**Background**

A start-up wants its first walking exoskeletons in rehabilitation clinics. The users are adults with paraplegia. They still have strong arms and keep their balance on two forearm crutches. Each clinic shares one unit among several people in a day, with an attendant nearby. The product is a powered lower-limb exoskeleton worn over ordinary clothes and shoes.

**Goals**

- Walk on level indoor floors at 0.2 m/s, in steps of 300 to 400 mm, for 2.5 hours on a charge.
- Let the wearer call each step without letting go of the crutches.
- Let the wearer sit down and stand up: hips and knees bend to at least 90°, and hips go at least 10° back.
- Rising from a chair loads a hip with 80 Nm and a knee with 100 Nm. The whole weight on the ball of one foot loads an ankle with 120 Nm.
- Change from one wearer to the next in 15 minutes with hand keys.

**Constraints**

- Wearers weigh up to 90 kg. Hip to knee is 380 to 480 mm, knee to ankle 380 to 430 mm, hip breadth 340 to 400 mm and thigh girth 440 to 580 mm.
- Mass is at most 25 kg, crutches included.
- The rigid frame stands out at most 130 mm beside the thigh.
- Wearer and attendant can both reach an emergency stop. It must work even if the electronics hang.
- If power fails, the knees must not fold. The attendant must still be able to bend them to seat the wearer.
- Volume is 30 a year. Parts and labour should stay near US$20,000 each.
- A small machine shop builds them. There is no money for moulds, and its deburring tumbler takes nothing longer than 300 mm.

The designer's answer:

## What a step and a chair ask of the joints

A 400 mm step at 0.2 m/s may take 2 s. I plan for 1.8 s: 1.0 s to lift the leg and 0.8 s to straighten the knee. A smooth move peaks at 1.5 times its mean speed.

- Hip: 54° in 1.0 s peaks at 81°/s.
- Knee: 60° in 0.8 s peaks at 113°/s.

Rising from a chair takes seconds, so its 80 and 100 Nm may exceed the continuous rating but not the peak. I estimate a stride at about 50 Nm on a hip.

## Keeping the drive inside the thigh

| Choice | Taken | Rejected, and why |
|---|---|---|
| Motor position | Beside the gear, inside the thigh, with a belt | Stacked on the gear: 75 mm of cap and gear, 39 of motor and brake and 4 of board and lid make 118 mm of hard casing. The cuff must hold that off skin that feels nothing, and its 14 mm make 132, over the 130 allowed |
| Ratio | 160:1 gear and a belt stage | Gear alone: 0.39 Nm × 160 × 0.7 = 44 Nm, too little for a hip's stride |
| Ankle | Sprung, with hard stops | Powered: two more motors, reducers and boards, against both cost and mass. Locked: the sole tips onto an edge as soon as the shin leans |
| Pelvis arm | Two flat bars, dowelled in a square corner | One milled piece: a block of 184 × 192 × 62 mm weighs 6.2 kg, for at most 0.8 kg of bar |

The cost aim settles the fourth row and favours the second: one motor, gear and belt serve hips and knees alike. The pulleys differ, and the knees add a brake.

## One drive, two belt ratios

The motor is a 60 mm frameless kit, 0.39 Nm at 3,800 rpm. The gear is a flat strain-wave set.

| | Hip | Knee |
|---|---|---|
| Pulleys, motor and gear | 20 and 35 teeth | 25 and 30 teeth |
| Total ratio | 280 | 192 |
| Torque at 70% | 76 Nm, rated 75 | 52 Nm |
| Speed | 81°/s | 118°/s |
| Peak, limited by current | 120 Nm | 120 Nm |
| Needed from a chair | 80 Nm | 100 Nm |

The current limit protects the reducer, which takes 123 Nm at peak.

One crossed-roller ring, 60 × 76 × 8 mm, carries each hip and knee. It should take about 390 Nm of tilt, to be confirmed with its supplier. I estimate 110 Nm in walking.

A lug on the bearing retainer runs in a notch of the hip or knee plate. It stops the joint 1° beyond its working range. Four 4 mm dowels on an 87 mm circle take its load. The torque puts 120 Nm / (4 × 43.5 mm) = 690 N on each. The push on the lug, about 34 mm from the axis, adds 120 Nm / (4 × 34 mm) = 880 N, so the worst-placed dowel sees up to 1.6 kN.

## Knees that hold without power

Each knee motor has a spring-applied brake: 0.8 Nm × 192 = 154 Nm at the joint, against the 100 Nm of rising from a chair. A hex key through the lower cover turns its release cam, so the attendant can bend the knee.

The stop button stands at the right hip between two guard horns. It opens a loop that alone feeds the motor relay's coil and both knee brakes, so no processor has to act. The hips have no brake; that saves two brakes, and the crutches hold the trunk.

## One frame for many bodies

- **Thigh:** the lower frame's two prongs slide on the upper frame's rib under a clamp with four M6 screws, from 370 to 490 mm.
- **Shin:** a slider runs in a 50 × 25 × 3 mm box tube, from 370 to 440 mm. At full length 123 mm of it is still inside.
- **Hips:** slots in the width bars give 316 to 456 mm between the thigh lids.
- **Cuffs:** their padded ends lap, and the thigh cuff closes on 420 to 600 mm. At peak torque it passes 120 Nm / 0.235 m = 510 N, so its bracket is 6 mm 7075.

## The ankle's stops and the trunk's spine

The shin slider's tail hangs below the ankle pin between two polyurethane buffers. At 10° it lies flat on a wall, about 48 mm below the pin: 120 Nm / 0.048 m = 2.5 kN. Where the tail becomes 20 mm wide and 13.8 thick, that bends it with 2.5 kN × 32 mm = 80 Nm, or 87 MPa; 7075-T6 yields near 500.

Both hips at peak turn the trunk with 240 Nm. The upper strap bar sits 305 mm above the back plate's middle, so it pulls 790 N. At the plate's top edge this is 220 Nm on a box section of 2,330 mm³, about 95 MPa, and the holes for the lower strap bar see as much. 6061-T6 yields at about 240 MPa, 2.5 times that; fatigue at the edges of the holes is still to be worked out.

## Making thirty a year without moulds

| Pieces | Material | Process and what it asks |
|---|---|---|
| Thigh frames, thigh clamp, shin slider, ankle block | 7075-T6 | Milled from two faces; the frames' edge holes in a jig |
| Gear housing, retainer, flange, clamp disc | 7075-T6 | Turned, then drilled; the retainer's lug is milled |
| Motor housing, end shield | 6061-T6 | Milled; bearing and stator seats bored in one set-up |
| Back plate, side and width bars, knee plate, foot brackets and plates | 7075-T6 | Laser-cut flat, then drilled or milled |
| Hip plate | 6061-T6 | Laser-cut, then milled |
| Shin tube, spine | 6061-T6 | Sawn box section |
| Input shaft; motor shaft | 42CrMo4; stainless 303 | Turned; the 303 leaves the encoder magnet its field |
| Hoods, covers, electronics box, button pods | PA12 | Powder-printed, so no mould |
| Lids | ABS sheet | Laser-cut flat |
| Bands, straps, pack | Fabric | Cut and sewn |

The lower frame (407 mm), back plate (320 mm) and spine (346 mm) are too long for the tumbler, so the mill breaks their edges.

The main bought parts are the motors, reducers, bearings, belts, brakes, encoders, battery and crutches.

## Power across two moving joints

The battery holds 25.2 V × 11.6 Ah = 292 Wh and rides in a backpack with the main electronics. A conduit loop at each hip has slack for the swing. Each drive has its own board on its own half of the thigh. Only one flat link crosses the thigh's slide, and it rolls as the length is set. No wire goes down the shin.

Each crutch grip carries two buttons below a raised rim. They close to ground, so an unplugged crutch calls no step.

## Building and opening it

Gears and motors are built on the bench, mounted on their thigh halves and belted. The halves are joined, then the shin and hip plate go on. Legs are bolted to the pelvis, followed by spine, electronics and pack. Thigh covers and belt lids come off with the leg complete.

## Check against the brief

| Target | Verdict |
|---|---|
| 0.2 m/s, 300 to 400 mm steps | To be tested: 400 mm in 1.8 s is 0.22 m/s, but a 300 mm step must take 1.5 s or it falls short |
| 2.5 h | To be measured: a new battery gives 292 Wh / 100 W = 2.9 h, but the 100 W is an estimate. At that power the battery must be replaced once it holds less than 250 Wh |
| Steps called from the crutches | To be tried with wearers: the buttons are in the grip's front end, and a finger must pass the 7 mm rim while the hand bears weight |
| Bend 90°, hip 10° back | Met: hip 110° and 20° back, knee 105° |
| 80 and 100 Nm from a chair | The drives give both for seconds, above their continuous ratings; the width bars are to be load-tested |
| 120 Nm at the ankle | To be tested: the tail bears it at 87 MPa, but foot plate, its screws and the buffers need a load test |
| Change in 15 min | To be tested: 20 screws, two key sizes |
| 90 kg and body sizes | Length, breadth and girth ranges met; 90 kg to be proved by load test; a sound margin of the hip bearings in a stumble is missed |
| 25 kg | To be weighed: the budget is 18.7 kg, but my sum of parts is about 21.5 |
| 130 mm beside the thigh | Met: 113 mm from cuff pad to cap |
| Stop, and knees without power | Both people can reach the button at the right hip, about 1.1 m up; whether the wearer frees a hand from the crutch soon enough is to be tested. Stopping and holding are met by the circuit and brakes while the knee belts are whole; holding with a broken knee belt is missed; the force to bend a released knee against its gear is to be tested |
| 30 a year, no moulds, 300 mm tumbler | Met |
| US$20,000 | Not costed; the shared drive, flat bars and printed covers serve it, but parts and labour must be priced before release |

Weak spots, all of them still open:

- A stumble on one foot without crutches may tilt a hip bearing with about 365 Nm, which leaves almost no margin. A sound margin is missed: before release the hips must get a larger roller ring, good for at least 1.5 × 365 Nm = 550 Nm. At the same section, tilt capacity grows with the square of the roller circle, so its 68 mm must become 68 × √(550 / 390) = 81 mm. That makes the gear head heavier and widens it from 93 to about 106 mm, while the hood has 100 mm inside. Ring, output flange, retainer and hood have to be worked out together.
- At the widest setting and peak torque I estimate 300 MPa at the ends of the width bar's slots. This needs a load test.
- Holding the heaviest wearer's leg straight and level takes about 79 Nm, just over the hip's rating, so that pose is for seconds. The controller needs a time limit for it, to be worked out from the motor's heating.
- The brake sits on the motor side, so a broken knee belt frees the knee: holding is then missed. Before release the brake must move to the gear's input shaft, where it still holds 0.8 Nm × 160 = 128 Nm, and must close when the belt breaks. At 52 mm across it doesn't fit between the lower frame's ribs, which are 40 mm apart. Its 12 mm therefore make the knee drive thicker toward the leg, and the cuff below the knee must hold the leg off by at least as much more. Still to be worked out are a longer input shaft for pulley and brake, the brake's seat, the ways for its lead and release key, and how a broken belt is sensed.

The model doesn't have these changes yet: it still has the smaller roller ring at the hips, the brake on the knee's motor side and the cuff below the knee at its present distance.
- Top speed needs about 24 V, so hips and knees slow as the battery empties, and a hip's stride uses all of its speed. Below about 21.5 V a 400 mm step takes over 2 s, and 0.2 m/s is missed. The voltage under load after 2.5 h has to be found; if it is lower, the belt ratios must come down.

design.py (build123d, millimetres) builds the pieces and their assembly, and ends with product, the parts list, where each made piece names the folder of its shop programs. Part 1 of 4:

FILE: design.py
"""Lower-limb exoskeleton: powered hips and knees, sprung ankles, a battery backpack and two wired crutches.

The wearer faces -x. Pieces of a leg are drawn with Z along the joint axis, outward, and z = 0 on the outer face of the thigh casing.
"""

import math
from functools import cache
from typing import NamedTuple

from build123d import *


# ---- Skeleton and stance
THIGH, SHIN, ANKLE_HEIGHT = 430, 395, 110
CASING_Y = 253  # from the middle of the body to the outer face of a thigh casing
LEG_LEAN, TRUNK_LEAN = 6, 12
HIP_RANGE, KNEE_RANGE, ANKLE_SWING = (-20, 110), (0, 105), 10  # flexion from upright
THIGH_TRAVEL, SHIN_TRAVEL, WIDTH_TRAVEL = (-60, 60), (-25, 45), (-25, 45)  # size settings
HIP_HEIGHT = ANKLE_HEIGHT + (THIGH + SHIN) * math.cos(math.radians(LEG_LEAN))

# ---- Threads and fits
PITCH = {3: 0.5, 4: 0.7, 5: 0.8, 6: 1.0}
CLEAR = {3: 3.4, 4: 4.5, 5: 5.5, 6: 6.6}
SINK, DOWEL_PLAY = {3: 6.8, 5: 11.3, 6: 13.5}, 0.03  # countersinks for ISO 10642; in the loose hole of a dowel
SLIP, GLUE_GAP, LEAD_IN = 0.04, 0.05, 0.5  # off the diameter of a spigot; in a bonded seat; chamfer at a seat's mouth
SEAT_6901, FRONT_SEAT_688 = (d - 0.015 for d in (24, 16))  # N7 seats: the locating ball bearings are pressed in by their outer rings
JOURNAL_PLAY = 0.025  # the shafts then slide into them and are bonded
SEAT_6801, REAR_SEAT_688, SEAT_FLOAT = 21.03, 16.03, 0.3  # a shaft's second bearing slides in, finds its place and is bonded

# ---- Gear: size 25 flat strain-wave set, 160 to 1, behind a crossed-roller ring 60 x 76 x 8
GEAR_RATIO, GEAR_D, GEAR_HEAD_D, WAIST_D, GEAR_BELLY_D, GEAR_BORE = 160, 90, 93, 82, 86, 66
GEAR_TOP, WAIST_Z, GEAR_BELLY_Z, GEAR_BORE_TOP, GEAR_BOTTOM = -10.5, (-26.2, -17), -32.5, -31, -43.8
ROLLER_BORE, ROLLER_D, ROLLER_Z = 60, 76, (-17, -9)
SHOULDER_BORE, COLLAR_D, COLLAR_T = 71, 64, 2  # the outer race lies between two shoulders, the inner race between two collars
RETAINER_GAP, SHIM_T, NIP = 0.2, 0.2, 0.03  # the retainer bears on the outer race alone; a shim is picked to pinch the inner race by NIP
SEAL_BORE, SEAL_D, SEAL_Z = 55, 63, (-6.4, -1.4)  # lip seal 55 x 63 x 5
SPLINE_D, SPLINE_Z, SPLINE_PCD, SPLINE_THREAD, CUP_D = 85, (-42, -35), 79, 6.8, 62.4
FLEX_BOSS_Z, FLEX_PCD, PILOT_D = (-27.5, -25), 34, 24
WAVE_WEB_Z, WAVE_PCD, WAVE_FLANGE_D = (-40.5, -37.5), 31, 38
RETAINER_PCD, RETAINER_NECK_D, RETAINER_FACE = 87, 76, -6.5
OUTPUT_Z, OUTPUT_PCD, DOWEL_PCD, CAP_PCD = (1, 11), 40, 46, 14  # the hip or knee plate lies at OUTPUT_Z
DISC_TOP, ENCODER_RING_BORE, ENCODER_RING_D, ENCODER_RING_WIDE = -15, 60, 64.7, 6
READ_HEAD_Z, READ_HEAD_D, READ_HEAD_FLAT, READ_HEAD_SCREW_X, READ_GAP = FLEX_BOSS_Z[1] + ENCODER_RING_WIDE / 2, 7, (39.5, 8), 7, 0.5  # the flat: from the axis, wide
LIGHTENING_D, LIGHTENING_PCD = 9, 45  # holes in the clamp disc, between its screws
UPPER_BEARING_Z, LOWER_BEARING_Z = -24.5, -52  # undersides of the 6801 and the 6901
COVER_FACE, COVER_BOSS_D, COVER_RECESS_D, ORING_GROOVE = -44, 30, 64, (68.3, 72.7, 1.15)  # groove for an O-ring 69 x 1.5: inside, outside, depth
STOP_R, STOP_SPAN, STOP_HIGH, STOP_CLOCK, OVERRUN = (30, 37.5), 34, 10, 45, 1  # the hard stops lie OVERRUN degrees beyond each range

# ---- Motor and belt: frameless kit 60 x 18, HTD 3M belt 270 long and 9 wide
TEETH = {"hip": (20, 35), "knee": (25, 30)}  # on the motor, on the gear
BELT_PITCH, BELT_WIDE, MOTOR_Y = 3, 9, -93.6
PULLEY_Z, STUB_D, STUB_FLAT, STUB_END, PULLEY_SPACER_D = (-63.6, -53.3), 8, 3.5, -60, 10.5
MOTOR_SQUARE, MOTOR_LONG, MOTOR_CORNER, MOTOR_FOOT, MOTOR_TOP = 66, 89, 7, -42, -23
MOTOR_FLOOR, MOTOR_HOLE_X, MOTOR_EAR_D, MOTOR_SLOT_Y, BELT_TAKE_UP = -44, 25.5, 8, 38.5, 1.5
STATOR_D, STATOR_Z, END_TURN, END_TURN_D, ROTOR_D, ROTOR_BORE = 60, (-39, -29), 4, (36, 56), 33, 20
FRONT_BEARING_Z, REAR_BEARING_Z, BEARING_BOSS_D = -46, -27.5, 22
SHIELD_TOP, SHIELD_SPIGOT, SHAFT_TOP, LEAD_HOLE_Z = -20, -24.5, -10.7, -27.2
BRAKE_D, BRAKE_TOP, BRAKE_PCD = 52, -8, 46
RELEASE = Plane(origin=(-33, 13, (SHIELD_TOP + BRAKE_TOP) / 2), z_dir=(-1, 0, 0))  # the end of the knee brake's release cam, from the motor's axis
MAGNET_D, MAGNET_HIGH, MAGNET_SUNK = 5, 2, 1.5

# ---- Thigh frame: the lower half's two prongs slide along the upper half's rib
FRAME_Z, PRONG_BOTTOM, FRAME_END_R, FRAME_HALF, PRONG_INSIDE = (-53, -47), -66, 47, 32, 20
UPPER_LONG, LOWER_LONG, PRONG_LONG, RIB_BOTTOM, RIB_END = 225, 145, 360, PRONG_BOTTOM + 0.3, -22
BELT_WAY_HALF, BELT_WAY_END = (17, 12.5), -108  # the way narrows with the belt, and leaves the rib two rails
RIB_POCKETS, FRAME_WINDOW = [(-8.5, 8.5, -184, -156, 4.5), (-14.5, 14.5, -221, -198, 4.5)], (-14, 14, -138, -108, 6)
CLAMP_Y, CLAMP_HALF, CLAMP_Z, CLAMP_SCREW_GAPS, CLAMP_DOWEL_GAP = (-200, -140), 29, (-76.6, -70.6), (28, 36), 42
PRONG_STOP_Y = CLAMP_Y[1] + 2.85 + THIGH + THIGH_TRAVEL[1]  # from the knee: the screw's head meets the clamp at full length
BOARD_T, DRIVER_SIZE, DRIVER_Y, DRIVER_HOLES = 1.6, (64, 70), -187, [(x, y) for x in (-28, 28) for y in (15, -31)]
DRIVER_Z = (FRAME_Z[1] + 3, -17)  # the hip's board lies low on the upper half, the knee's high on the lower half: they pass each other
TRAY_Z, TRAY_HALF, TRAY_SCREW, TRAY_PAD_T = (-25, -23), 31.7, (30, -17), 3  # the floor of the knee board's tray; its screws, from the motor's axis
ENCODER_SIZE = (18, 64, -4)  # wide, long, its middle along Y
DRIVER_PLUG_X = {"power": -24.4, "bus": -12.4, "motor": 0.7, "brake": 11.9, "shaft": 19.3, "joint": 27.7}  # along the edge that faces the board's motor
PLUG_AXIS = {"power": 2.6, "bus": 2.1, "motor": 2.6, "brake": 1.5, "shaft": 1.5, "joint": 1.5}  # above the board
PLUG_LONG, LINK_BUS_X, LINK_T, LINK_WIDE = 8, 12.5, 2.2, 9  # the flat link from board to board plugs in PLUG_LONG inside their far edges

# ---- Thigh casing: a hood round each gear, and between them two covers, of which the upper slides over the lower
CASING_R, CASING_HALF, CASING_WALL, CASING_EDGE, CASING_GAP, FLARE_R = 52, 38, 1.8, 8, 0.6, 260
HOOD_END, BELT_LID_END, SEAM = -42, -125, 0.4  # covers and belt lids come off with the leg complete
SLEEVE = CASING_WALL + CASING_GAP
UPPER_COVER_LONG, LOWER_COVER_LONG, UPPER_LID_LONG, LOWER_LID_LONG = 275, 225, 332, 165
LID_T, UPPER_LID_TOP, FLARE_SCREW_ANGLE, UPPER_SCREW_Y, LOWER_SCREW_Y = 2, PRONG_BOTTOM - 2.2, -10.5, -162, -150
BELT_LID_SCREWS, UPPER_LID_SCREWS, LOWER_LID_SCREWS = [(0, 26), (0, BELT_LID_END + 7)], [(0, BELT_LID_END - 7)], [(-26, -8), (26, -8)]
SPOUT = Plane(origin=(0, 42, -23), x_dir=(0, 0, 1), z_dir=(1, 0, 0))  # where the hip loop enters, tangent to the gear's waist
SPOUT_D, SPOUT_LONG, INSERT_D, INSERT_LONG, GLAND_BORE = 23, 42, 19, 9, 12

# ---- Joint caps, hip block, pelvis
CAP_D, RIM_D, FACE_D, CAP_Z, FACE_T, PLATE_END_R = 80, 76, 64, (19, 22), 1.5, 37.5
HIP_HALF, HIP_TOP, HIP_FLARE_Y = 56, 152, 60
HIP_POCKET, HIP_POCKET_DEEP, SIDE_BAR_WINDOW = (-34, 34, 98, 139, 7), 7, (-33, 33, -19, 19, 8)  # where hip plate and side bar lie on each other
ARM_HIGH, ARM_Y, ARM_FRONT, ARM_INNER_END = 62, 119, -52, 66  # each arm of the pelvis is a side bar and a width bar that meet in a square corner
SIDE_BAR_T, WIDTH_BAR_T, CORNER_LIP, CORNER_SCREW_Y, CORNER_DOWEL_Y = 12, 12, 4, 12, 24
WIDTH_BAR_TAPER, WIDTH_BAR_FULL, WIDTH_BAR_WAIST, WIDTH_BAR_WINDOW = 90, (115, 180), (212, 22), (78, 110, -6.5, 6.5, 6)  # full height beside the slots' open length and at the corner
ARM_SCREWS = [(x, y) for x in (-42, 42) for y in (-22, 22)]
BACK_X, BACK_T, BACK_HIGH, BACK_HALF, BACK_SCREW_Y, BACK_ROW = 108, 12, 50, 160, (120, 150), 16  # the back plate's front face behind the hip axis
SADDLE_LONG, SADDLE_SCREW_X, CONDUIT_D = 84, 22, 16
STOP_CUP, STOP_CUP_D = (-20, HIP_TOP + 14, -44), (35, 40)  # the stop button stands by the wearer's right hand, inside the hip block
SPINE_WIDE, SPINE_Z, SPINE_WALL, SPINE_SCREW_Y, SPINE_NUT_T = 50, (6, 31), 2, 15, 10  # box section 50 x 25 x 2
ANCHOR_X, SPINE_BOX_X, CROSS_BAR = (52, 271), (80, 235), (32, 16, 216)  # the shoulder straps are screwed to two cross bars: middle, ends, length
RIVET_NUT = (7, 11, 8)  # M5: shank, length, its small sunk head
WASHER_T, LARGE_WASHER = 1.6, (15, 1.2)  # of M6 washers; ISO 7093 M5

# ---- Shin: sizes along Y run down from the knee
KNEE_PLATE_HALF, KNEE_PLATE_NECK, KNEE_PLATE_LONG, SPACER_T = 27, 70, 135, 6
TUBE_WIDE, TUBE_DEEP, TUBE_WALL, TUBE_Y = 50, 25, 3, (72, 338)
TUBE_Z = (OUTPUT_Z[0] - SPACER_T - TUBE_DEEP, OUTPUT_Z[0] - SPACER_T)
SHIN_SCREWS = [(x, y) for x in (-13, 13) for y in (84, 124)]
SHIN_DOWELS, PLUG_SIZE, PLUG_Y, NUT_PLATE = [(0, 80), (0, 128)], (43, 64, 6), 104, (12, 32, 6)
SPACER_WINDOW, PLUG_WINDOW = (-20, 20, 92, 116, 5), (-15.5, 15.5, 92, 116, 5)
SLIDER_HALF, SLIDER_Z, SLIDER_TOP, SLIDER_SCREW_Y = 21.8, (-27, -8.4), 170, (182, 212)

# ---- Ankle and foot: sizes along Y run up from the ankle pin
EAR_TOP, EAR_HALF, BLOCK_HALF, BLOCK_BOTTOM, BLOCK_Z = 26, 32, 36, -85, (-28.1, -4)
FORK_Z, TONGUE_Z = (BLOCK_Z[0], -12.1), (SLIDER_Z[0], -13.2)  # the slider's tongue swings between the block's ear and the foot bracket
SHOULDER, HUB_R, TAIL_HALF, TAIL_LONG = 31, 16, 10, 60  # its tail hangs below the pin, between the buffers and the stops
PIN_D, PIN_LONG, PIN_PRESS, BUSH_D, BUSH_FLANGE, BUSH_LONG = 12, 36, 0.035, 14, (20, 1), 9
BUFFER_SIZE, BUFFER_Y, BUFFER_PRELOAD, BUFFER_ROOM_END = (16, 13, 20), -25, 0.5, -38
FOOT_T, TREAD_T, SOLE_X, SOLE_WIDE = 8, 3, (-185, 65), 95
FOOT_BRACKET_HALF, FOOT_BRACKET_WAIST, FOOT_BRACKET_Z = 34, -42, (FORK_Z[0] - 12, FORK_Z[0])
FOOT_POCKET, FOOT_POCKET_DEEP = (-17, 17, -66, -16, 7), 8  # in the bracket's face toward the block
FOOT_SCREWS, FOOT_DOWELS, SOLE_SCREW_X = [(x, y) for x in (-26, 26) for y in (-50, -76)], [(-10, -74), (10, -74)], (-26, 0, 26)
SOLE_EDGE, LUG_HALF, LUG_EDGE, LUG_FLARE_X = 13, 38, -3, -110  # from the bracket's outer face toward the other foot
SOLE_WINDOWS = [(-170, -140, 36, 85, 12), (-128, -106, 42, 92, 10), (-62, -18, 60, 94, 12), (-6, 50, 34, 84, 14)]  # under the shoe
STRAP_X, STRAP_SPAN, STRAP_WIDE, INSTEP_HIGH, WEBBING_T = -85, 76, 25, 92, 2

# ---- Cuffs, belt and straps
CUFF_R, CUFF_OVAL = {"thigh": 74, "knee": 62, "ankle": 54}, {"thigh": 20, "knee": 10, "ankle": 4}  # outside the bracket; how much longer from front to back
CUFF_TAIL = {"thigh": 60, "knee": 45, "ankle": 30}  # the strap's free end. Girths: thigh 420 to 600, calf 330 to 480, ankle 230 to 400
CUFF_AT = {"thigh": 235, "knee": 112, "ankle": 316}  # below the hip; below the knee
CUFF_FLAT, CUFF_WIDE, BRACKET_T, BRACKET_WIDE, BRACKET_ARC, RIVET_ARC, RIVET_ROW = 36, 48, 6, 40, 50, 38, 12
PAD_T, TIGHTENER_WIDE, CUFF_SCREW_GAP, BUCKLE_RIVET_ROW, KEEPER_WIDE, KEEPER_ARC = 6, 15, 22, 16, 8, 100
LAP_ARC, LAP_STEP, STAND_OFF = 60, 4, 25  # the band's padded end laps under the other; the shin's cuffs stand in line with the thigh's
BELT_Y, WAIST_BELT_WIDE, BELT_R, BELT_FLATS, BELT_T, BELT_PAD_T = 108, 82, 108, (104, 58), 3, 8
LUMBAR_T, LUMBAR_HIGH, LUMBAR_ARC, LUMBAR_SCREW_X = 3, 100, 50, 42
SHOULDER_STRAP_Y, SHOULDER_PAD_WIDE = 98, 55
STRAP_BACK, SHOULDER_WIDE, SHOULDER_TAIL = 110, 38, 90  # on the back panel; the upper length's width
SHOULDER_LINE = [(STRAP_BACK, 400, 0), (STRAP_BACK, 470, 30), (20, 600, 95), (-122, 575, 70), (-135, 335, 90), (STRAP_BACK, 235, 15), (STRAP_BACK, 190, 0)]  # back, up, radius

# ---- Backpack: X runs up from its underside, Z rearward from its back panel
PACK_Y, PACK_HALF, PACK_EDGE, CLOTH_T, PANEL_T = 153, 135, 36, 2, 3
PACK_LINE = [(138, 165, 50), (183, 138, 45), (320, 113, 50)]  # up, rearward, radius: the pocket, its fold, the crown
PACK_HEM, BASE_HIGH, BOX_WALL = 36, 48, 2
SEAM_LAP, ZIP_WIDE, ZIP_PULL_ANGLE = 8, 16, 35  # the zip's slider stands so far round the pack's upper left corner
BOX_HIGH, BOX_HALF, BOX_FLOOR, BOX_TOP = 250, 88, SPINE_Z[1] + 3, 107
BATTERY_SIZE, BATTERY_X = (76, 144, 70), 186
MAIN_BOARD_SIZE, POWER_BOARD_SIZE, MAIN_BOARD_AT, POWER_BOARD_AT, BOARD_MARGIN, BOSS_HIGH = (76, 78), (94, 80), (100, 42), (96.5, -42), 5, 5
POWER_PLUGS = {"battery": (38, 19, 16), "left": (-41, 22, 11), "right": (-41, -22, 11), "left bus": (-42, 7, 7), "right bus": (-42, -7, 7), "stop": (-8, 34, 7),  # x, y, height
               "switch": (2, 34, 7), "charge": (29, 34, 7), "link": (15, 34, 6), "resistor": (-6, -33, 11)}
MAIN_PLUGS, FUSE_AT = {"link": (-2, -14, 6), "left": (-31, 20, 6), "right": (-31, -20, 6)}, (38, -4)
PORT_X, PORT_WALL, GLAND_Z, SOCKET_Z, LID_SCREW_X = 24, 4, 32, 70, (62, 238)
RESISTOR_Z, RESISTOR_FOOT, RESISTOR_HOLES = 130, 10, [(-20, -10.7), (20, 10.7)]  # the braking resistor stands on two bosses in the base

# ---- Crutches: Z runs up from the tip, the grip points to -X
GRIP_HEIGHT, FOREARM_LONG, CRUTCH_BEND, COLLAR_HEIGHT, GRIP_LONG, GRIP_D = 932, 215, 14, 330, 125, 30
CRUTCH_POSE = [((-305, -480, 0), (-225, -315, 903), -17), ((-262, 592, 0), (-179, 320, 900), 2)]  # tip, hand, turn
POD_D, POD_LONG, POD_GRIP, POD_GUARD, BUTTON_GAP = 36, 34, 10, 7, 19
CRUTCH_CABLE_D, CRUTCH_PLUG_END, GRIP_BORE, GRIP_EXIT = 4, 32, 18, 21  # the cable leaves the hollow grip so far from the tube's axis

UP, DOWN = (0, 0, 1), (0, 0, -1)
STANDING = (Align.CENTER, Align.CENTER, Align.MIN)
HANGING = (Align.CENTER, Align.CENTER, Align.MAX)


# ---------------------------------------------------------------- Features that many pieces share
def polar(radius, degrees):
    return radius * math.cos(math.radians(degrees)), radius * math.sin(math.radians(degrees))


def ring(pcd, count, start=0):
    return [polar(pcd / 2, start + k * 360 / count) for k in range(count)]


def grid(wide, long, x=0, y=0):
    return [(x + i * wide / 2, y + j * long / 2) for i in (-1, 1) for j in (-1, 1)]


def on(z, points):
    return [(x, y, z) for x, y in points]


class Holes(NamedTuple):
    """Like holes: where the tool enters, its way, the size, and the depth of the full diameter or thread."""
    at: list
    way: tuple
    d: float
    depth: float
    kind: str = "drill"  # drill, flat, ream or tap
    blind: bool = False
    pitch: float = 0  # of a fine thread
    sink: float = 0  # diameter of a 90 degree countersink

    @property
    def core(self):
        return {"tap": round(self.d - (self.pitch or PITCH.get(self.d, 0)), 2), "ream": round(self.d - 0.2, 1)}.get(self.kind, self.d)

    @property
    def core_depth(self):
        return self.depth + self.blind * {"tap": 2 * PITCH.get(self.d, 0), "ream": 0.6}.get(self.kind, 0)

    @property
    def point(self):
        return 0 if self.kind == "flat" else self.core / 2 / math.tan(math.radians(70))


def drill(*groups):
    for h in groups:
        with Locations(*[Plane(origin=p, z_dir=h.way) for p in h.at]):
            Cylinder(h.d / 2, h.depth, align=STANDING, mode=Mode.SUBTRACT)
            if h.sink:
                Cone(h.sink / 2, h.d / 2, (h.sink - h.d) / 2, align=STANDING, mode=Mode.SUBTRACT)
            if h.blind and h.point:
                Cylinder(h.core / 2, h.core_depth, align=STANDING, mode=Mode.SUBTRACT)
                with Locations((0, 0, h.core_depth)):
                    Cone(h.core / 2, 0, h.point, align=STANDING, mode=Mode.SUBTRACT)


def chamfered(line):
    """(diameter, z) of each corner of a turned outline; a third number chamfers that corner."""
    out = []
    for k, (d, z, *size) in enumerate(line):
        if not size:
            out.append((d, z))
            continue
        for d2, z2, *_ in (line[k - 1], line[(k + 1) % len(line)]):
            part = size[0] / math.hypot((d2 - d) / 2, z2 - z)
            out.append((d + (d2 - d) * part, z + (z2 - z) * part))
    return out


def turn(line, mode=Mode.ADD):
    with BuildSketch(Plane.XZ) as half:
        with BuildLine():
            Polyline([(d / 2, z) for d, z in chamfered(line)], close=True)
        make_face()
    revolve(half.sketch, Axis.Z, mode=mode)


def sleeve(inside, outside, z0, z1, edge=0.3):
    return [(inside, z1, edge), (outside, z1, edge), (outside, z0, edge), (inside, z0, edge)]


def raise_from(z0, z1, sketch, mode=Mode.ADD):
    extrude(Pos(0, 0, z0) * sketch, z1 - z0, dir=UP, mode=mode)


def rounded(corners):
    """A face through corners (x, y, radius)."""
    with BuildSketch() as face:
        with BuildLine():
            Polyline([c[:2] for c in corners], close=True)
        make_face()
        for x, y, radius in corners:
            if radius:
                fillet(face.vertices().sort_by_distance((x, y, 0))[0], radius)
    return face.sketch


def oblong(x0, x1, y0, y1, radius=0):
    return rounded([(x0, y0, radius), (x1, y0, radius), (x1, y1, radius), (x0, y1, radius)])


def both_sides(side):
    """A face that is symmetric about Y, from the corners of its right half."""
    return rounded([(-x, y, r) for x, y, r in side[::-1]] + side)


def slots(points, long, wide, angle=90):
    with BuildSketch() as face:
        with Locations(*points):
            SlotCenterToCenter(long, wide, rotation=angle)
    return face.sketch


def disc(d, x=0, y=0):
    with BuildSketch() as face:
        with Locations((x, y)):
            Circle(d / 2)
    return face.sketch


def flare_centre(radius, half):
    return Vector(half + FLARE_R, -math.sqrt((radius + FLARE_R) ** 2 - (half + FLARE_R) ** 2))


def dog_bone(radius, half, long):
    """A link's outline: round about the joint, flowing into straight sides that run to y = -long."""
    centre = flare_centre(radius, half)
    touch = centre.normalized() * radius
    with BuildSketch() as face:
        with BuildLine():
            RadiusArc((half, centre.Y), touch, FLARE_R)
            Line((half, centre.Y), (half, -long))
            mirror(about=Plane.YZ)
            ThreePointArc(touch, (0, radius), (-touch.X, touch.Y))
            Line((half, -long), (-half, -long))
        make_face()
    return face.sketch


class Band(NamedTuple):
    """Strip, webbing or foam of one width, along Z. From the origin its middle runs ahead (+X) and behind (-X), lift above the X axis.
    A step is a straight length, or (degrees, radius) of a bend toward +Y."""
    ahead: list
    behind: list
    t: float
    wide: float
    lift: float = 0


def walk(band, way=1):
    """(x, y, heading) at the start, and at the middle and end of each step."""
    x, y, heading = 0, band.lift, 0
    out = [(x, y, heading)]
    for step in band.ahead if way > 0 else band.behind:
        for _ in range(2):
            angle = step[0] / 2 if isinstance(step, tuple) else 0
            chord = 2 * step[1] * math.sin(math.radians(abs(angle) / 2)) if angle else step / 2
            dx, dy = polar(chord, heading + angle / 2)
            x, y, heading = x + dx, y + dy, heading + angle
            out.append((x * way, y, heading * way))
    return out


def strip(band):
    line = walk(band, -1)[:0:-1] + walk(band)
    sides = [[Vector(x, y) + Vector(polar(s * band.t / 2, a + 90)) for x, y, a in line] for s in (-1, 1)]
    with BuildSketch() as section:
        with BuildLine():
            for side in sides:
                for k in range(0, len(line) - 1, 2):
                    Line(side[k], side[k + 2]) if line[k][2] == line[k + 2][2] else ThreePointArc(*side[k:k + 3])
            for end in (0, -1):
                Line(sides[0][end], sides[1][end])
        make_face()
    raise_from(-band.wide / 2, band.wide / 2, section.sketch)


def steps_through(line):
    """A band's steps along corners (x, y, radius)."""
    legs = [Vector(b[:2]) - Vector(a[:2]) for a, b in zip(line, line[1:])]
    steps, used = [], 0
    for before, after, corner in zip(legs, legs[1:], line[1:]):
        angle = math.degrees(math.atan2(before.cross(after).Z, before.dot(after)))
        reach = corner[2] * math.tan(math.radians(abs(angle) / 2))
        steps += [before.length - used - reach, (angle, corner[2])]
        used = reach
    return steps + [legs[-1].length - used]


# ---------------------------------------------------------------- Standard parts
def socket(af, top, deep):
    with BuildSketch(Plane.XY.offset(top)) as key:
        RegularPolygon(af / 2, 6, major_radius=False)
    extrude(key.sketch, -deep, mode=Mode.SUBTRACT)


@cache
def make_cap_screw(d, long):
    head, key = {3: (5.5, 2.5), 4: (7, 3), 5: (8.5, 4), 6: (10, 5)}[d]
    with BuildPart() as screw:
        turn([(0, d), (head, d, d / 10), (head, 0), (d, 0), (d, -long, d / 8), (0, -long)])
        socket(key, d, 0.55 * d)
    return screw.part


@cache
def make_button_screw(d, long):
    head, key = {3: (5.7, 2), 4: (7.6, 2.5), 5: (9.5, 3), 6: (10.5, 4)}[d]
    high = 0.55 * d
    with BuildPart() as screw:
        with BuildSketch(Plane.XZ):
            with BuildLine():
                Polyline((0.62 * key, high), (0, high), (0, -long), (0.38 * d, -long), (d / 2, 0.12 * d - long), (d / 2, 0), (head / 2, 0), (head / 2, 0.15 * high))
                RadiusArc((head / 2, 0.15 * high), (0.62 * key, high), -0.6 * head)
            make_face()
        revolve(axis=Axis.Z)
        socket(key, high, 0.6 * high)
    return screw.part


@cache
def make_sunk_screw(d, long):
    with BuildPart() as screw:
        turn([(0, 0), (2.24 * d, 0), (d, -0.62 * d), (d, -long, d / 10), (0, -long)])
        socket({3: 2, 5: 3, 6: 4}[d], 0, 0.4 * d)
    return screw.part


@cache
def make_tapping_screw():
    with BuildPart() as screw:
        turn([(0, 2.4), (5.5, 2.4, 0.95), (5.5, 0), (2.9, 0), (2.9, -7.2), (0.6, -9.5), (0, -9.5)])
        with Locations((0, 0, 2.4), Pos(0, 0, 2.4) * Rot(0, 0, 90)):
            Box(3, 0.7, 1.3, align=HANGING, mode=Mode.SUBTRACT)
    return screw.part


@cache
def make_ring(inside, outside, z0, z1, edge=0.2):
    """Washers, spacers, bearing rings, magnet rings."""
    with BuildPart() as part:
        turn(sleeve(inside, outside, z0, z1, edge))
    return part.part


@cache
def make_pin(d, long, edge):
    """Dowels and disc magnets."""
    with BuildPart() as part:
        turn([(0, long), (d, long, edge), (d, 0, edge), (0, 0)])
    return part.part


@cache
def make_rivet(d, grip):
    head, high = 0.875 * d, 0.6 * d
    with BuildPart() as rivet:
        with BuildSketch(Plane.XZ):
            with BuildLine():
                RadiusArc((0, high), (head, 0), 0.95 * d)
                Polyline((head, 0), (d / 2, 0), (d / 2, -grip), (head, -grip))
                RadiusArc((head, -grip), (0, -grip - high), 0.95 * d)
                Line((0, -grip - high), (0, high))
            make_face()
        revolve(axis=Axis.Z)
    return rivet.part


@cache
def make_rivet_nut():
    """Its bulge behind the wall is left out."""
    shank, long, head = RIVET_NUT
    with BuildPart() as nut:
        turn([(5, 0), (head, 0), (shank, (shank - head) / 2), (shank, -long, 0.3), (5, -long)])
    return nut.part


@cache
def make_oring():
    with BuildPart() as oring:
        Torus(sum(ORING_GROOVE[:2]) / 4, 0.75)
    return oring.part


@cache
def make_gland():
    """Conduit gland, M16 x 1.5."""
    with BuildPart() as gland:
        turn([(GLAND_BORE, 20), (21, 20, 1.5), (21, 5), (18, 5), (18, 0), (16, 0), (16, -8, 0.8), (GLAND_BORE, -8)])
        with BuildSketch():
            RegularPolygon(10, 6, major_radius=False)
            Circle(GLAND_BORE / 2, mode=Mode.SUBTRACT)
        extrude(amount=3.5)
        drill(Holes([(0, 0, 20)], DOWN, CONDUIT_D + 0.2, 14))
    return gland.part


@cache
def make_panel_part(shank, flange, high, deep):
    """A round socket or switch that a thread holds in a wall."""
    with BuildPart() as part:
        turn([(0, high - 1), (shank - 3, high - 1), (shank - 3, high), (flange, high, 0.4), (flange, 0), (shank, 0), (shank, -8), (shank - 1.5, -8), (shank - 1.5, -deep), (0, -deep)])
    return part.part


LOCK_NUT = {7: (9, 2), 8: (11, 2.5), 16: (19, 3)}  # thread: across flats, thickness


@cache
def make_lock_nut(d):
    """Behind the wall that holds a gland, socket or switch."""
    flats, thick = LOCK_NUT[d]
    with BuildPart() as nut:
        with BuildSketch(Plane.XY.offset(-PORT_WALL)):
            RegularPolygon(flats / 2, 6, major_radius=False)
            Circle(d / 2, mode=Mode.SUBTRACT)
        extrude(amount=-thick)
    return nut.part


@cache
def make_stop_button():
    with BuildPart() as button:
        turn([(0, 20), (20, 19), (30, 16, 1), (30, 11), (14, 11), (14, 4), (22, 4, 0.5), (22, 0), (16, 0), (16, -10), (14, -10), (14, -28), (0, -28)])
    return button.part


@cache
def make_push_button():
    with BuildPart() as button:
        turn([(0, 6), (6, 6, 0.6), (6, 2), (10, 2, 0.5), (10, 0), (7, 0), (7, -7), (6, -7), (6, -14), (0, -14)])
    return button.part


# ---------------------------------------------------------------- Gear
SPLINE_AT, RETAINER_AT = ring(SPLINE_PCD, 12, 15), ring(RETAINER_PCD, 8, 22.5)
KEEPING_AT, MOUNTING_AT = SPLINE_AT[::6], [p for k, p in enumerate(SPLINE_AT) if k % 6]  # two screws keep the gear together; ten also hold it on the frame
OUTPUT_AT, FLEX_AT, DOWEL_AT = ring(OUTPUT_PCD, 6, 30), ring(FLEX_PCD, 6), ring(DOWEL_PCD, 2)
CAP_AT, WAVE_AT = ring(CAP_PCD, 3, 90), ring(WAVE_PCD, 4, 45)
HOUSING_DOWEL_AT, RETAINER_DOWEL_AT = ring(RETAINER_PCD, 4), ring(RETAINER_PCD, 4, STOP_CLOCK)
READ_HEAD = Plane(origin=(0, -READ_HEAD_FLAT[0], READ_HEAD_Z), x_dir=(1, 0, 0), z_dir=(0, -1, 0))
READ_HEAD_AT = [(s * READ_HEAD_SCREW_X, 0) for s in (-1, 1)]

GEAR_HOUSING = [(ROLLER_D, GEAR_TOP, LEAD_IN), (GEAR_HEAD_D, GEAR_TOP, 0.2), (GEAR_HEAD_D, WAIST_Z[1]), (WAIST_D, WAIST_Z[1]), (WAIST_D, WAIST_Z[0]), (GEAR_BELLY_D, WAIST_Z[0]),
                (GEAR_BELLY_D, GEAR_BELLY_Z), (GEAR_D, GEAR_BELLY_Z), (GEAR_D, GEAR_BOTTOM, LEAD_IN), (SPLINE_D, GEAR_BOTTOM, LEAD_IN), (SPLINE_D, SPLINE_Z[1]), (GEAR_BORE, SPLINE_Z[1]),
                (GEAR_BORE, GEAR_BORE_TOP), (SHOULDER_BORE, GEAR_BORE_TOP), (SHOULDER_BORE, ROLLER_Z[0]), (ROLLER_D, ROLLER_Z[0])]
GEAR_HOUSING_HOLES = [Holes(on(GEAR_TOP, RETAINER_AT), DOWN, 3, GEAR_TOP - WAIST_Z[1], "tap"), Holes(on(GEAR_TOP, HOUSING_DOWEL_AT), DOWN, 4 + DOWEL_PLAY, GEAR_TOP - WAIST_Z[1], "ream"),
                      Holes(on(SPLINE_Z[1], SPLINE_AT), UP, 3, SPLINE_THREAD, "tap", True)]
READ_HEAD_HOLES = [Holes([tuple(READ_HEAD.origin)], (0, 1, 0), READ_HEAD_D, 6, "ream"), Holes([tuple(READ_HEAD.from_local_coords(p)) for p in READ_HEAD_AT], (0, 1, 0), 3, 6.5, "tap")]


def oring_groove(floor):
    turn([(d, z) for d, z, _ in sleeve(*ORING_GROOVE[:2], floor, floor + ORING_GROOVE[2])], Mode.SUBTRACT)


def make_gear_housing():
    """An O-ring on each face of the circular spline keeps the grease from the screw holes."""
    with BuildPart() as housing:
        turn(GEAR_HOUSING)
        oring_groove(SPLINE_Z[1])
        with Locations(READ_HEAD):
            Box(WAIST_D, READ_HEAD_FLAT[1], 2, align=STANDING, mode=Mode.SUBTRACT)
        drill(*GEAR_HOUSING_HOLES, *READ_HEAD_HOLES)
    return housing.part


RETAINER_SOLE = GEAR_TOP + RETAINER_GAP
RETAINER = [(SEAL_BORE + 1, STOP_HIGH), (RETAINER_NECK_D, STOP_HIGH), (RETAINER_NECK_D, RETAINER_FACE, 1.2), (GEAR_HEAD_D, RETAINER_FACE, 0.2), (GEAR_HEAD_D, RETAINER_SOLE),
            (ROLLER_D + 0.2, RETAINER_SOLE, 0.2), (ROLLER_D + 0.2, ROLLER_Z[1]), (SHOULDER_BORE, ROLLER_Z[1]), (COLLAR_D + 1, SEAL_Z[0]), (SEAL_D, SEAL_Z[0], 0.3), (SEAL_D, SEAL_Z[1]),
            (SEAL_BORE + 1, SEAL_Z[1])]
RETAINER_HOLES = [Holes(on(RETAINER_SOLE, RETAINER_AT), UP, CLEAR[3], RETAINER_FACE - RETAINER_SOLE),
                  Holes(on(RETAINER_SOLE, RETAINER_DOWEL_AT), UP, 4 + DOWEL_PLAY, RETAINER_FACE - RETAINER_SOLE, "ream")]


def sector(inside, outside, start, end):
    with BuildSketch() as face:
        with BuildLine():
            for radius in (inside, outside):
                CenterArc((0, 0), radius, start, end - start)
            for angle in (start, end):
                Line(polar(inside, angle), polar(outside, angle))
        make_face()
    return face.sketch


def stop_lug():
    with BuildSketch() as lug:
        add(sector(*STOP_R, -90 - STOP_SPAN / 2, -90 + STOP_SPAN / 2))
        fillet(lug.vertices().sort_by_distance((0, 0, 0))[:2], 2.2)
    return lug.sketch


def make_bearing_retainer():
    """Its lug is the joint's hard stop, and four bonded dowels take the lug's torque into the housing. It and the read head go in with flange sealant."""
    with BuildPart() as retainer:
        turn(RETAINER)
        raise_from(0, STOP_HIGH, disc(GEAR_D) - stop_lug(), Mode.SUBTRACT)
        drill(*RETAINER_HOLES)
    return retainer.part


SHIM_Z = (ROLLER_Z[1] - NIP, ROLLER_Z[1] - NIP + SHIM_T)
OUTPUT_FLANGE = [(0, OUTPUT_Z[1]), (PILOT_D - SLIP, OUTPUT_Z[1], LEAD_IN), (PILOT_D - SLIP, OUTPUT_Z[0]), (SEAL_BORE, OUTPUT_Z[0], 0.8), (SEAL_BORE, SHIM_Z[1] + COLLAR_T),
                 (COLLAR_D, SHIM_Z[1] + COLLAR_T, 0.3), (COLLAR_D, SHIM_Z[1]), (ROLLER_BORE, SHIM_Z[1]), (ROLLER_BORE, DISC_TOP, LEAD_IN), (0, DISC_TOP)]
OUTPUT_FLANGE_HOLES = [Holes(on(OUTPUT_Z[0], OUTPUT_AT), DOWN, 6, 11.6, "tap", True), Holes(on(OUTPUT_Z[0], DOWEL_AT), DOWN, 4, 6, "ream", True),
                       Holes(on(OUTPUT_Z[1], CAP_AT), DOWN, 3, 7.5, "tap", True), Holes(on(DISC_TOP, FLEX_AT), UP, 5, 10, "tap", True),
                       Holes([(0, 0, DISC_TOP)], UP, 24, 14, "flat", True)]


def make_output_flange():
    with BuildPart() as flange:
        turn(OUTPUT_FLANGE)
        drill(*OUTPUT_FLANGE_HOLES)
    return flange.part


CLAMP_DISC = [(17, DISC_TOP), (ROLLER_BORE - SLIP, DISC_TOP, LEAD_IN), (ROLLER_BORE - SLIP, ROLLER_Z[0]), (COLLAR_D, ROLLER_Z[0]), (COLLAR_D, ROLLER_Z[0] - COLLAR_T),
              (ENCODER_RING_BORE - GLUE_GAP, ROLLER_Z[0] - COLLAR_T), (ENCODER_RING_BORE - GLUE_GAP, FLEX_BOSS_Z[1], 0.3),
              (PILOT_D - SLIP, FLEX_BOSS_Z[1]), (PILOT_D - SLIP, FLEX_BOSS_Z[0] + 0.5, 0.3), (SEAT_6801, FLEX_BOSS_Z[0] + 0.5, 0.3),
              (SEAT_6801, UPPER_BEARING_Z + 5 + SEAT_FLOAT), (17, UPPER_BEARING_Z + 5 + SEAT_FLOAT)]
CLAMP_DISC_HOLES = [Holes(on(DISC_TOP, points), DOWN, d, DISC_TOP - FLEX_BOSS_Z[1]) for points, d in ((FLEX_AT, CLEAR[5]), (ring(LIGHTENING_PCD, 6, 30), LIGHTENING_D))]


def make_clamp_disc():
    """Clamps the roller ring's inner race, centres the flexspline, and carries the encoder ring and the input shaft's upper bearing."""
    with BuildPart() as part:
        turn(CLAMP_DISC)
        drill(*CLAMP_DISC_HOLES)
    return part.part


INPUT_COVER = [(COVER_RECESS_D, SPLINE_Z[0], LEAD_IN), (SPLINE_D - SLIP, SPLINE_Z[0], LEAD_IN), (SPLINE_D - SLIP, COVER_FACE), (GEAR_D, COVER_FACE), (GEAR_D, FRAME_Z[1], LEAD_IN),
               (COVER_BOSS_D - SLIP, FRAME_Z[1]), (COVER_BOSS_D - SLIP, FRAME_Z[0], LEAD_IN), (19, FRAME_Z[0]), (19, LOWER_BEARING_Z), (SEAT_6901, LOWER_BEARING_Z),
               (SEAT_6901, COVER_FACE - 0.3, LEAD_IN), (COVER_RECESS_D, COVER_FACE - 0.3)]
INPUT_COVER_HOLES = [Holes(on(SPLINE_Z[0], SPLINE_AT), DOWN, CLEAR[3], SPLINE_Z[0] - FRAME_Z[1])]


def make_input_cover():
    with BuildPart() as cover:
        turn(INPUT_COVER)
        oring_groove(SPLINE_Z[0] - ORING_GROOVE[2])
        drill(*INPUT_COVER_HOLES)
    return cover.part


def flat_between(z0, z1):
    raise_from(z0, z1, oblong(STUB_FLAT, STUB_D, -STUB_D, STUB_D), Mode.SUBTRACT)


STUB_HOLE = Holes([(0, 0, STUB_END)], UP, 5, 8.5, "tap", True)
INPUT_SHAFT = [(0, UPPER_BEARING_Z + 5), (12, UPPER_BEARING_Z + 5, LEAD_IN), (12, UPPER_BEARING_Z), (14.5, UPPER_BEARING_Z), (14.5, WAVE_WEB_Z[1]), (PILOT_D - SLIP, WAVE_WEB_Z[1], LEAD_IN),
               (PILOT_D - SLIP, WAVE_WEB_Z[0]), (WAVE_FLANGE_D, WAVE_WEB_Z[0]), (WAVE_FLANGE_D, WAVE_WEB_Z[0] - 3), (15, WAVE_WEB_Z[0] - 3), (15, LOWER_BEARING_Z + 6),
               (12 - JOURNAL_PLAY, LOWER_BEARING_Z + 6), (12 - JOURNAL_PLAY, PULLEY_Z[1], LEAD_IN), (STUB_D - SLIP / 2, PULLEY_Z[1]), (STUB_D - SLIP / 2, STUB_END, 0.3), (0, STUB_END)]
INPUT_SHAFT_HOLES, INPUT_SHAFT_HOLLOW = [Holes(on(WAVE_WEB_Z[0], WAVE_AT), DOWN, 3, 3, "tap")], Holes([(0, 0, UPPER_BEARING_Z + 5)], DOWN, 8.5, 24, blind=True)


def make_input_shaft():
    with BuildPart() as shaft:
        turn(INPUT_SHAFT)
        flat_between(STUB_END, PULLEY_Z[1])
        drill(STUB_HOLE, INPUT_SHAFT_HOLLOW, *INPUT_SHAFT_HOLES)
    return shaft.part


def make_circular_spline():
    with BuildPart() as spline:
        turn(sleeve(CUP_D + 0.2, SPLINE_D - SLIP / 2, *SPLINE_Z))
        drill(Holes(on(SPLINE_Z[1], SPLINE_AT), DOWN, CLEAR[3], 7))
    return spline.part


def make_flexspline():
    low, top = FLEX_BOSS_Z
    with BuildPart() as cup:
        turn([(PILOT_D, top, 0.3), (44, top), (45, top - 0.5), (CUP_D, top - 0.5, 0.5), (CUP_D, SPLINE_Z[0] + 0.3), (CUP_D - 1.2, SPLINE_Z[0] + 0.3),
              (CUP_D - 1.2, top - 1.1, 0.2), (45, top - 1.1), (44, low), (PILOT_D, low)])
        drill(Holes(on(top, FLEX_AT), DOWN, CLEAR[5], top - low))
    return cup.part


def make_wave_generator():
    low, top = WAVE_WEB_Z
    with BuildPart() as plug:
        turn([(PILOT_D, top), (44, top), (44, top + 2), (CUP_D - 1.4, top + 2, 0.3), (CUP_D - 1.4, low - 1, 0.3), (44, low - 1), (44, low), (PILOT_D, low, 0.3)])
        drill(Holes(on(top, WAVE_AT), DOWN, CLEAR[3], top - low))
    return plug.part


def make_lip_seal():
    low, top = SEAL_Z
    with BuildPart() as seal:
        turn([(SEAL_BORE + 1.5, top), (SEAL_D, top, 0.3), (SEAL_D, low), (SEAL_D - 2, low), (SEAL_D - 2, top - 1.2), (SEAL_BORE + 3, top - 1.2), (SEAL_BORE + 2, low + 0.5), (SEAL_BORE - 0.3, low + 1)])
    return seal.part


def make_read_head():
    """Reads both tracks of the output's magnet ring; its nose centres it and its flange squares it to them."""
    nose = READ_HEAD_FLAT[0] - ENCODER_RING_D / 2 - READ_GAP
    with BuildPart() as head:
        turn([(0, 7), (READ_HEAD_D, 7, 0.5), (READ_HEAD_D, 0), (READ_HEAD_D - SLIP, 0), (READ_HEAD_D - SLIP, -nose, 0.3), (0, -nose)])
        raise_from(0, 2, slots([(0, 0)], 2 * READ_HEAD_SCREW_X, READ_HEAD_FLAT[1] - 0.6, 0))
        drill(Holes(on(0, READ_HEAD_AT), UP, 3.2, 2))
    return head.part


def make_cap_skirt():
    """Black body of a joint cap; its skirt hides the plate's round end and the stop."""
    with BuildPart() as cap:
        turn([(56, CAP_Z[0]), (CAP_D, CAP_Z[0], 1.5), (CAP_D, OUTPUT_Z[1]), (CAP_D - 4, OUTPUT_Z[1]), (CAP_D - 4, CAP_Z[0] - 3), (61, CAP_Z[0] - 3), (61, OUTPUT_Z[1]), (56, OUTPUT_Z[1])])
        raise_from(*OUTPUT_Z, sector(CAP_D / 2 - 2, CAP_D / 2, 180, 360))
    return cap.part


CAP_RIM = [(0, CAP_Z[1] - FACE_T), (FACE_D, CAP_Z[1] - FACE_T), (FACE_D, CAP_Z[1], 0.3), (RIM_D, CAP_Z[1], 1), (RIM_D, CAP_Z[0]), (55.6, CAP_Z[0]), (55.6, CAP_Z[0] - 1.2, 0.4),
           (PILOT_D - 1, CAP_Z[0] - 1.2), (PILOT_D - 1, OUTPUT_Z[1], LEAD_IN), (0, OUTPUT_Z[1])]
CAP_SCREW_Z = 16.5
CAP_RIM_HOLES = [Holes(on(CAP_Z[1] - FACE_T, CAP_AT), DOWN, CLEAR[3], CAP_Z[1] - FACE_T - OUTPUT_Z[1]), Holes(on(CAP_Z[1] - FACE_T, CAP_AT), DOWN, 6, CAP_Z[1] - FACE_T - CAP_SCREW_Z, "flat", True)]


def make_cap_rim():
    with BuildPart() as rim:
        turn(CAP_RIM)
        drill(*CAP_RIM_HOLES)
    return rim.part


def make_cap_face():
    """Stuck into the rim with peelable tape, over its three screws."""
    with BuildPart() as face:
        raise_from(CAP_Z[1] - FACE_T, CAP_Z[1], disc(FACE_D - 0.6))
    return face.part


# ---------------------------------------------------------------- Motor and belt
SHIELD_AT, MOTOR_AT, BRAKE_AT = grid(2 * MOTOR_HOLE_X, 2 * MOTOR_HOLE_X), grid(2 * MOTOR_HOLE_X, 2 * MOTOR_SLOT_Y), ring(BRAKE_PCD, 2, 90)
MOTOR_HOUSING_HOLES = [Holes(on(MOTOR_TOP, SHIELD_AT), DOWN, 3, 6, "tap", True), Holes([(0, -MOTOR_SQUARE / 2, LEAD_HOLE_Z)], (0, 1, 0), 5, 3.2)]


def motor_foot():
    with BuildSketch() as foot:
        RectangleRounded(MOTOR_SQUARE, MOTOR_LONG, 4)
        with Locations((0, -MOTOR_LONG / 2), (0, MOTOR_LONG / 2)):
            RectangleRounded(36, MOTOR_LONG - MOTOR_SQUARE - 1, 8, mode=Mode.SUBTRACT)
    return foot.sketch


def motor_body():
    with BuildSketch() as body:
        Circle(MOTOR_SQUARE / 2)
        with Locations(*SHIELD_AT):
            Circle(MOTOR_EAR_D / 2)
        fillet([v for v in body.vertices() if abs(Vector(v).length - MOTOR_SQUARE / 2) < 0.01 and min(abs(v.X), abs(v.Y)) > 1], 6.5)
    return body.sketch


def shield_outline():
    return oblong(-MOTOR_SQUARE / 2, MOTOR_SQUARE / 2, -MOTOR_SQUARE / 2, MOTOR_SQUARE / 2, MOTOR_CORNER)


def make_motor_housing():
    """Its foot is slotted: sliding it tensions the belt."""
    with BuildPart() as housing:
        raise_from(FRAME_Z[1], MOTOR_FOOT, motor_foot())
        raise_from(MOTOR_FOOT, MOTOR_TOP, motor_body())
        boss_top = FRONT_BEARING_Z + 5
        turn([(0, MOTOR_TOP), (STATOR_D + GLUE_GAP + 1, MOTOR_TOP), (STATOR_D + GLUE_GAP, MOTOR_TOP - 0.5), (STATOR_D + GLUE_GAP, STATOR_Z[0]), (STATOR_D - 2.5, STATOR_Z[0]), (STATOR_D - 2.5, MOTOR_FLOOR),
              (BEARING_BOSS_D, MOTOR_FLOOR), (BEARING_BOSS_D, boss_top), (FRONT_SEAT_688, boss_top, 0.3), (FRONT_SEAT_688, FRONT_BEARING_Z), (13, FRONT_BEARING_Z), (13, FRAME_Z[1]), (0, FRAME_Z[1])], Mode.SUBTRACT)
        raise_from(FRAME_Z[1], MOTOR_FOOT, slots(MOTOR_AT, 2 * BELT_TAKE_UP, CLEAR[4]), Mode.SUBTRACT)
        drill(*MOTOR_HOUSING_HOLES)
    return housing.part


TRAY_AT = [(s * TRAY_SCREW[0], TRAY_SCREW[1]) for s in (-1, 1)]
END_SHIELD_HOLES = [Holes(on(MOTOR_TOP, SHIELD_AT), UP, CLEAR[3], SHIELD_TOP - MOTOR_TOP), Holes(on(SHIELD_SPIGOT, BRAKE_AT), UP, 3, SHIELD_TOP - SHIELD_SPIGOT, "tap"),
                    Holes(on(MOTOR_TOP, TRAY_AT), UP, 3, SHIELD_TOP - MOTOR_TOP, "tap")]


def make_end_shield():
    with BuildPart() as shield:
        raise_from(MOTOR_TOP, SHIELD_TOP, shield_outline())
        turn([(0, MOTOR_TOP), (STATOR_D, MOTOR_TOP), (STATOR_D, SHIELD_SPIGOT, 0.3), (BEARING_BOSS_D, SHIELD_SPIGOT), (BEARING_BOSS_D, REAR_BEARING_Z), (0, REAR_BEARING_Z)])
        floor = REAR_BEARING_Z + 5 + SEAT_FLOAT
        turn([(0, SHIELD_TOP), (13, SHIELD_TOP), (13, floor), (REAR_SEAT_688, floor), (REAR_SEAT_688, REAR_BEARING_Z + 0.3), (REAR_SEAT_688 + 0.6, REAR_BEARING_Z), (0, REAR_BEARING_Z)], Mode.SUBTRACT)
        drill(*END_SHIELD_HOLES)
    return shield.part


MOTOR_SHAFT = [(0, SHAFT_TOP), (STUB_D, SHAFT_TOP, 0.3), (STUB_D, REAR_BEARING_Z), (10.4, REAR_BEARING_Z), (10.4, STATOR_Z[1]), (ROTOR_BORE - GLUE_GAP, STATOR_Z[1], LEAD_IN),
               (ROTOR_BORE - GLUE_GAP, STATOR_Z[0]), (23, STATOR_Z[0]), (23, STATOR_Z[0] - 1.2), (10.4, STATOR_Z[0] - 1.2), (10.4, FRONT_BEARING_Z + 5),
               (STUB_D - JOURNAL_PLAY, FRONT_BEARING_Z + 5), (STUB_D - JOURNAL_PLAY, STUB_END, 0.3), (0, STUB_END)]
MAGNET_SEAT = Holes([(0, 0, SHAFT_TOP)], DOWN, MAGNET_D + 0.1, MAGNET_SUNK, "flat", True)
BRAKE_FLAT_Z, PULLEY_FLAT_Z = SHIELD_TOP + 1, PULLEY_Z[1] + 0.5
PULLEY_SPACER = sleeve(STUB_D + 0.1, PULLEY_SPACER_D, PULLEY_Z[1], FRONT_BEARING_Z, 0.1)

def make_motor_shaft():
    """Of non-magnetic steel, so that the encoder's magnet in its end keeps its field."""
    with BuildPart() as shaft:
        turn(MOTOR_SHAFT)
        flat_between(STUB_END, PULLEY_FLAT_Z)
        flat_between(BRAKE_FLAT_Z, SHAFT_TOP)
        drill(STUB_HOLE, MAGNET_SEAT)
    return shaft.part


def make_pulley_spacer():
    """The pulley's screw clamps pulley, spacer and inner race against the shaft's shoulder."""
    with BuildPart() as spacer:
        turn(PULLEY_SPACER)
    return spacer.part


def make_stator():
    (low, top), (inside, outside) = STATOR_Z, END_TURN_D
    with BuildPart() as stator:
        turn([(ROTOR_D + 1, top), (inside, top), (inside, top + END_TURN, 1.5), (outside, top + END_TURN, 1.5), (outside, top), (STATOR_D, top), (STATOR_D, low, 0.3),
              (outside, low), (outside, low - END_TURN, 1.5), (inside, low - END_TURN, 1.5), (inside, low), (ROTOR_D + 1, low)])
    return stator.part


def d_bore():
    with BuildSketch() as bore:
        Circle(STUB_D / 2 + 0.01)
        with Locations((STUB_FLAT + 0.02, 0)):
            Rectangle(2, STUB_D, align=(Align.MIN, Align.CENTER), mode=Mode.SUBTRACT)
    return bore.sketch


def make_brake_body():
    """With the power off, a quarter turn of the release cam frees the knee; it takes the key that sets the sizes."""
    with BuildPart() as body:
        turn([(20, BRAKE_TOP), (BRAKE_D, BRAKE_TOP, 0.5), (BRAKE_D, SHIELD_TOP), (14, SHIELD_TOP), (14, SHIELD_TOP + 1.5), (40, SHIELD_TOP + 1.5), (40, SHIELD_TOP + 3.7), (20, SHIELD_TOP + 3.7)])
        with Locations(RELEASE):
            Cylinder(4.5, 14, align=HANGING)
        with BuildSketch(RELEASE) as key:
            RegularPolygon(2.5, 6, major_radius=False)
        extrude(key.sketch, -5, mode=Mode.SUBTRACT)
        drill(Holes(on(BRAKE_TOP, BRAKE_AT), DOWN, CLEAR[3], BRAKE_TOP - SHIELD_TOP))
    return body.part


def make_brake_disc():
    with BuildPart() as part:
        raise_from(SHIELD_TOP + 1.6, SHIELD_TOP + 3.6, disc(39))
        raise_from(BRAKE_FLAT_Z, SHIELD_TOP + 6.5, disc(13))
        raise_from(SHIELD_TOP, BRAKE_TOP, d_bore(), Mode.SUBTRACT)
    return part.part


def tip_radius(teeth):
    return teeth * BELT_PITCH / (2 * math.pi) - 0.38


PULLEY_SCREW_Z = STUB_END - 0.6


@cache
def make_pulley(teeth):
    low, top = PULLEY_Z
    with BuildPart() as pulley:
        with BuildSketch(Plane.XY.offset(low)):
            Circle(tip_radius(teeth))
            with PolarLocations(tip_radius(teeth) - 0.3, teeth):
                Circle(0.9, mode=Mode.SUBTRACT)
        extrude(amount=top - low)
        for z in (low, top - 0.5):
            raise_from(z, z + 0.5, disc(2 * tip_radius(teeth) + 3.4))
        raise_from(low, top, d_bore(), Mode.SUBTRACT)
        drill(Holes([(0, 0, low)], UP, 11, PULLEY_SCREW_Z - low))
    return pulley.part


def belt_loop(joint, grow):
    small, big = (tip_radius(teeth) + grow for teeth in TEETH[joint])
    slant = -math.degrees(math.asin((big - small) / -MOTOR_Y))
    (x0, y0), (x1, y1) = polar(big, slant), polar(small, slant)
    with BuildSketch() as loop:
        with BuildLine():
            ThreePointArc((x0, y0), (0, big), (-x0, y0))
            ThreePointArc((x1, MOTOR_Y + y1), (0, MOTOR_Y - small), (-x1, MOTOR_Y + y1))
            for s in (-1, 1):
                Line((s * x0, y0), (s * x1, MOTOR_Y + y1))
        make_face()
    return loop.sketch


def make_drive_belt(joint):
    """The belt's back; its teeth lie in the pulleys' grooves."""
    middle = sum(PULLEY_Z) / 2
    with BuildPart() as belt:
        raise_from(middle - BELT_WIDE / 2, middle + BELT_WIDE / 2, belt_loop(joint, 1.25))
        raise_from(*PULLEY_Z, belt_loop(joint, 0), Mode.SUBTRACT)
    return belt.part


def board(wide, long, holes, y=0, pegs=()):
    with BuildPart() as part:
        raise_from(0, BOARD_T, oblong(-wide / 2, wide / 2, y - long / 2, y + long / 2, 2))
        drill(Holes(on(0, holes), UP, 3.2, BOARD_T), *pegs)
    return part.part


def make_encoder_board():
    return board(*ENCODER_SIZE[:2], BRAKE_AT, ENCODER_SIZE[2])


def make_driver_board():
    return board(*DRIVER_SIZE, DRIVER_HOLES)


def corner_holes(size, x=0, y=0):
    return grid(size[0] - 2 * BOARD_MARGIN, size[1] - 2 * BOARD_MARGIN, x, y)


def make_main_board():
    return board(*MAIN_BOARD_SIZE, corner_holes(MAIN_BOARD_SIZE))


def make_power_board():
    return board(*POWER_BOARD_SIZE, corner_holes(POWER_BOARD_SIZE), pegs=[Holes(on(0, [FUSE_AT]), UP, 2.4, BOARD_T)])


DRIVER_AT, PILOT_HOLE = [(x, y + DRIVER_Y) for x, y in DRIVER_HOLES], 2.3  # for 2.9 screws that form their thread
MOTOR_EDGE, PLUG_EDGE, FAR_EDGE = MOTOR_Y - MOTOR_SQUARE / 2, DRIVER_Y + DRIVER_SIZE[1] / 2, DRIVER_Y - DRIVER_SIZE[1] / 2
LINK_Z = sum(DRIVER_Z) / 2 + BOARD_T + PLUG_AXIS["power"]


def make_board_tray():
    """Carries the knee's driver board on its motor. The link runs under its floor, and is clipped at its end."""
    (low, floor), pad_y = TRAY_Z, MOTOR_Y + TRAY_SCREW[1]
    with BuildPart() as tray:
        rail = (TRAY_HALF - 2.7, TRAY_HALF)
        raise_from(SHIELD_TOP, SHIELD_TOP + TRAY_PAD_T, oblong(TRAY_SCREW[0] - 4, MOTOR_SQUARE / 2, pad_y - 5, pad_y + 3.5, 1))
        raise_from(SHIELD_TOP, SHIELD_TOP + 5, oblong(*rail, PLUG_EDGE + 10, pad_y - 3.5))
        raise_from(low, SHIELD_TOP, oblong(*rail, FAR_EDGE, MOTOR_EDGE - 0.5))
        mirror(about=Plane.YZ)
        raise_from(low, floor, oblong(-TRAY_HALF, TRAY_HALF, FAR_EDGE, PLUG_EDGE))
        for x, y in DRIVER_AT:
            raise_from(low, DRIVER_Z[1], disc(7, x, y))
        with Locations((0, FAR_EDGE + 5, low)):
            Box(LINK_WIDE + 4, 6, LINK_T + 2, align=HANGING)
        with Locations((1.5, FAR_EDGE + 5, low)):
            Box(LINK_WIDE + 3, 6, LINK_T + 0.3, align=HANGING, mode=Mode.SUBTRACT)
        drill(Holes(on(DRIVER_Z[1], DRIVER_AT), DOWN, PILOT_HOLE, DRIVER_Z[1] - low), Holes([(x, pad_y, SHIELD_TOP) for x, _ in TRAY_AT], UP, CLEAR[3], TRAY_PAD_T))
    return tray.part


# ---------------------------------------------------------------- Thigh
FRAME_T, FRAME_MIDDLE, PRONG_MIDDLE = FRAME_Z[1] - FRAME_Z[0], sum(FRAME_Z) / 2, (FRAME_Z[0] + PRONG_BOTTOM) / 2
SPLINE_SCREW_Z, PRONG_X = FRAME_Z[0] + 3.2, (FRAME_HALF + PRONG_INSIDE) / 2
MOTOR_FOOT_AT = [(x, y + MOTOR_Y) for x, y in MOTOR_AT]
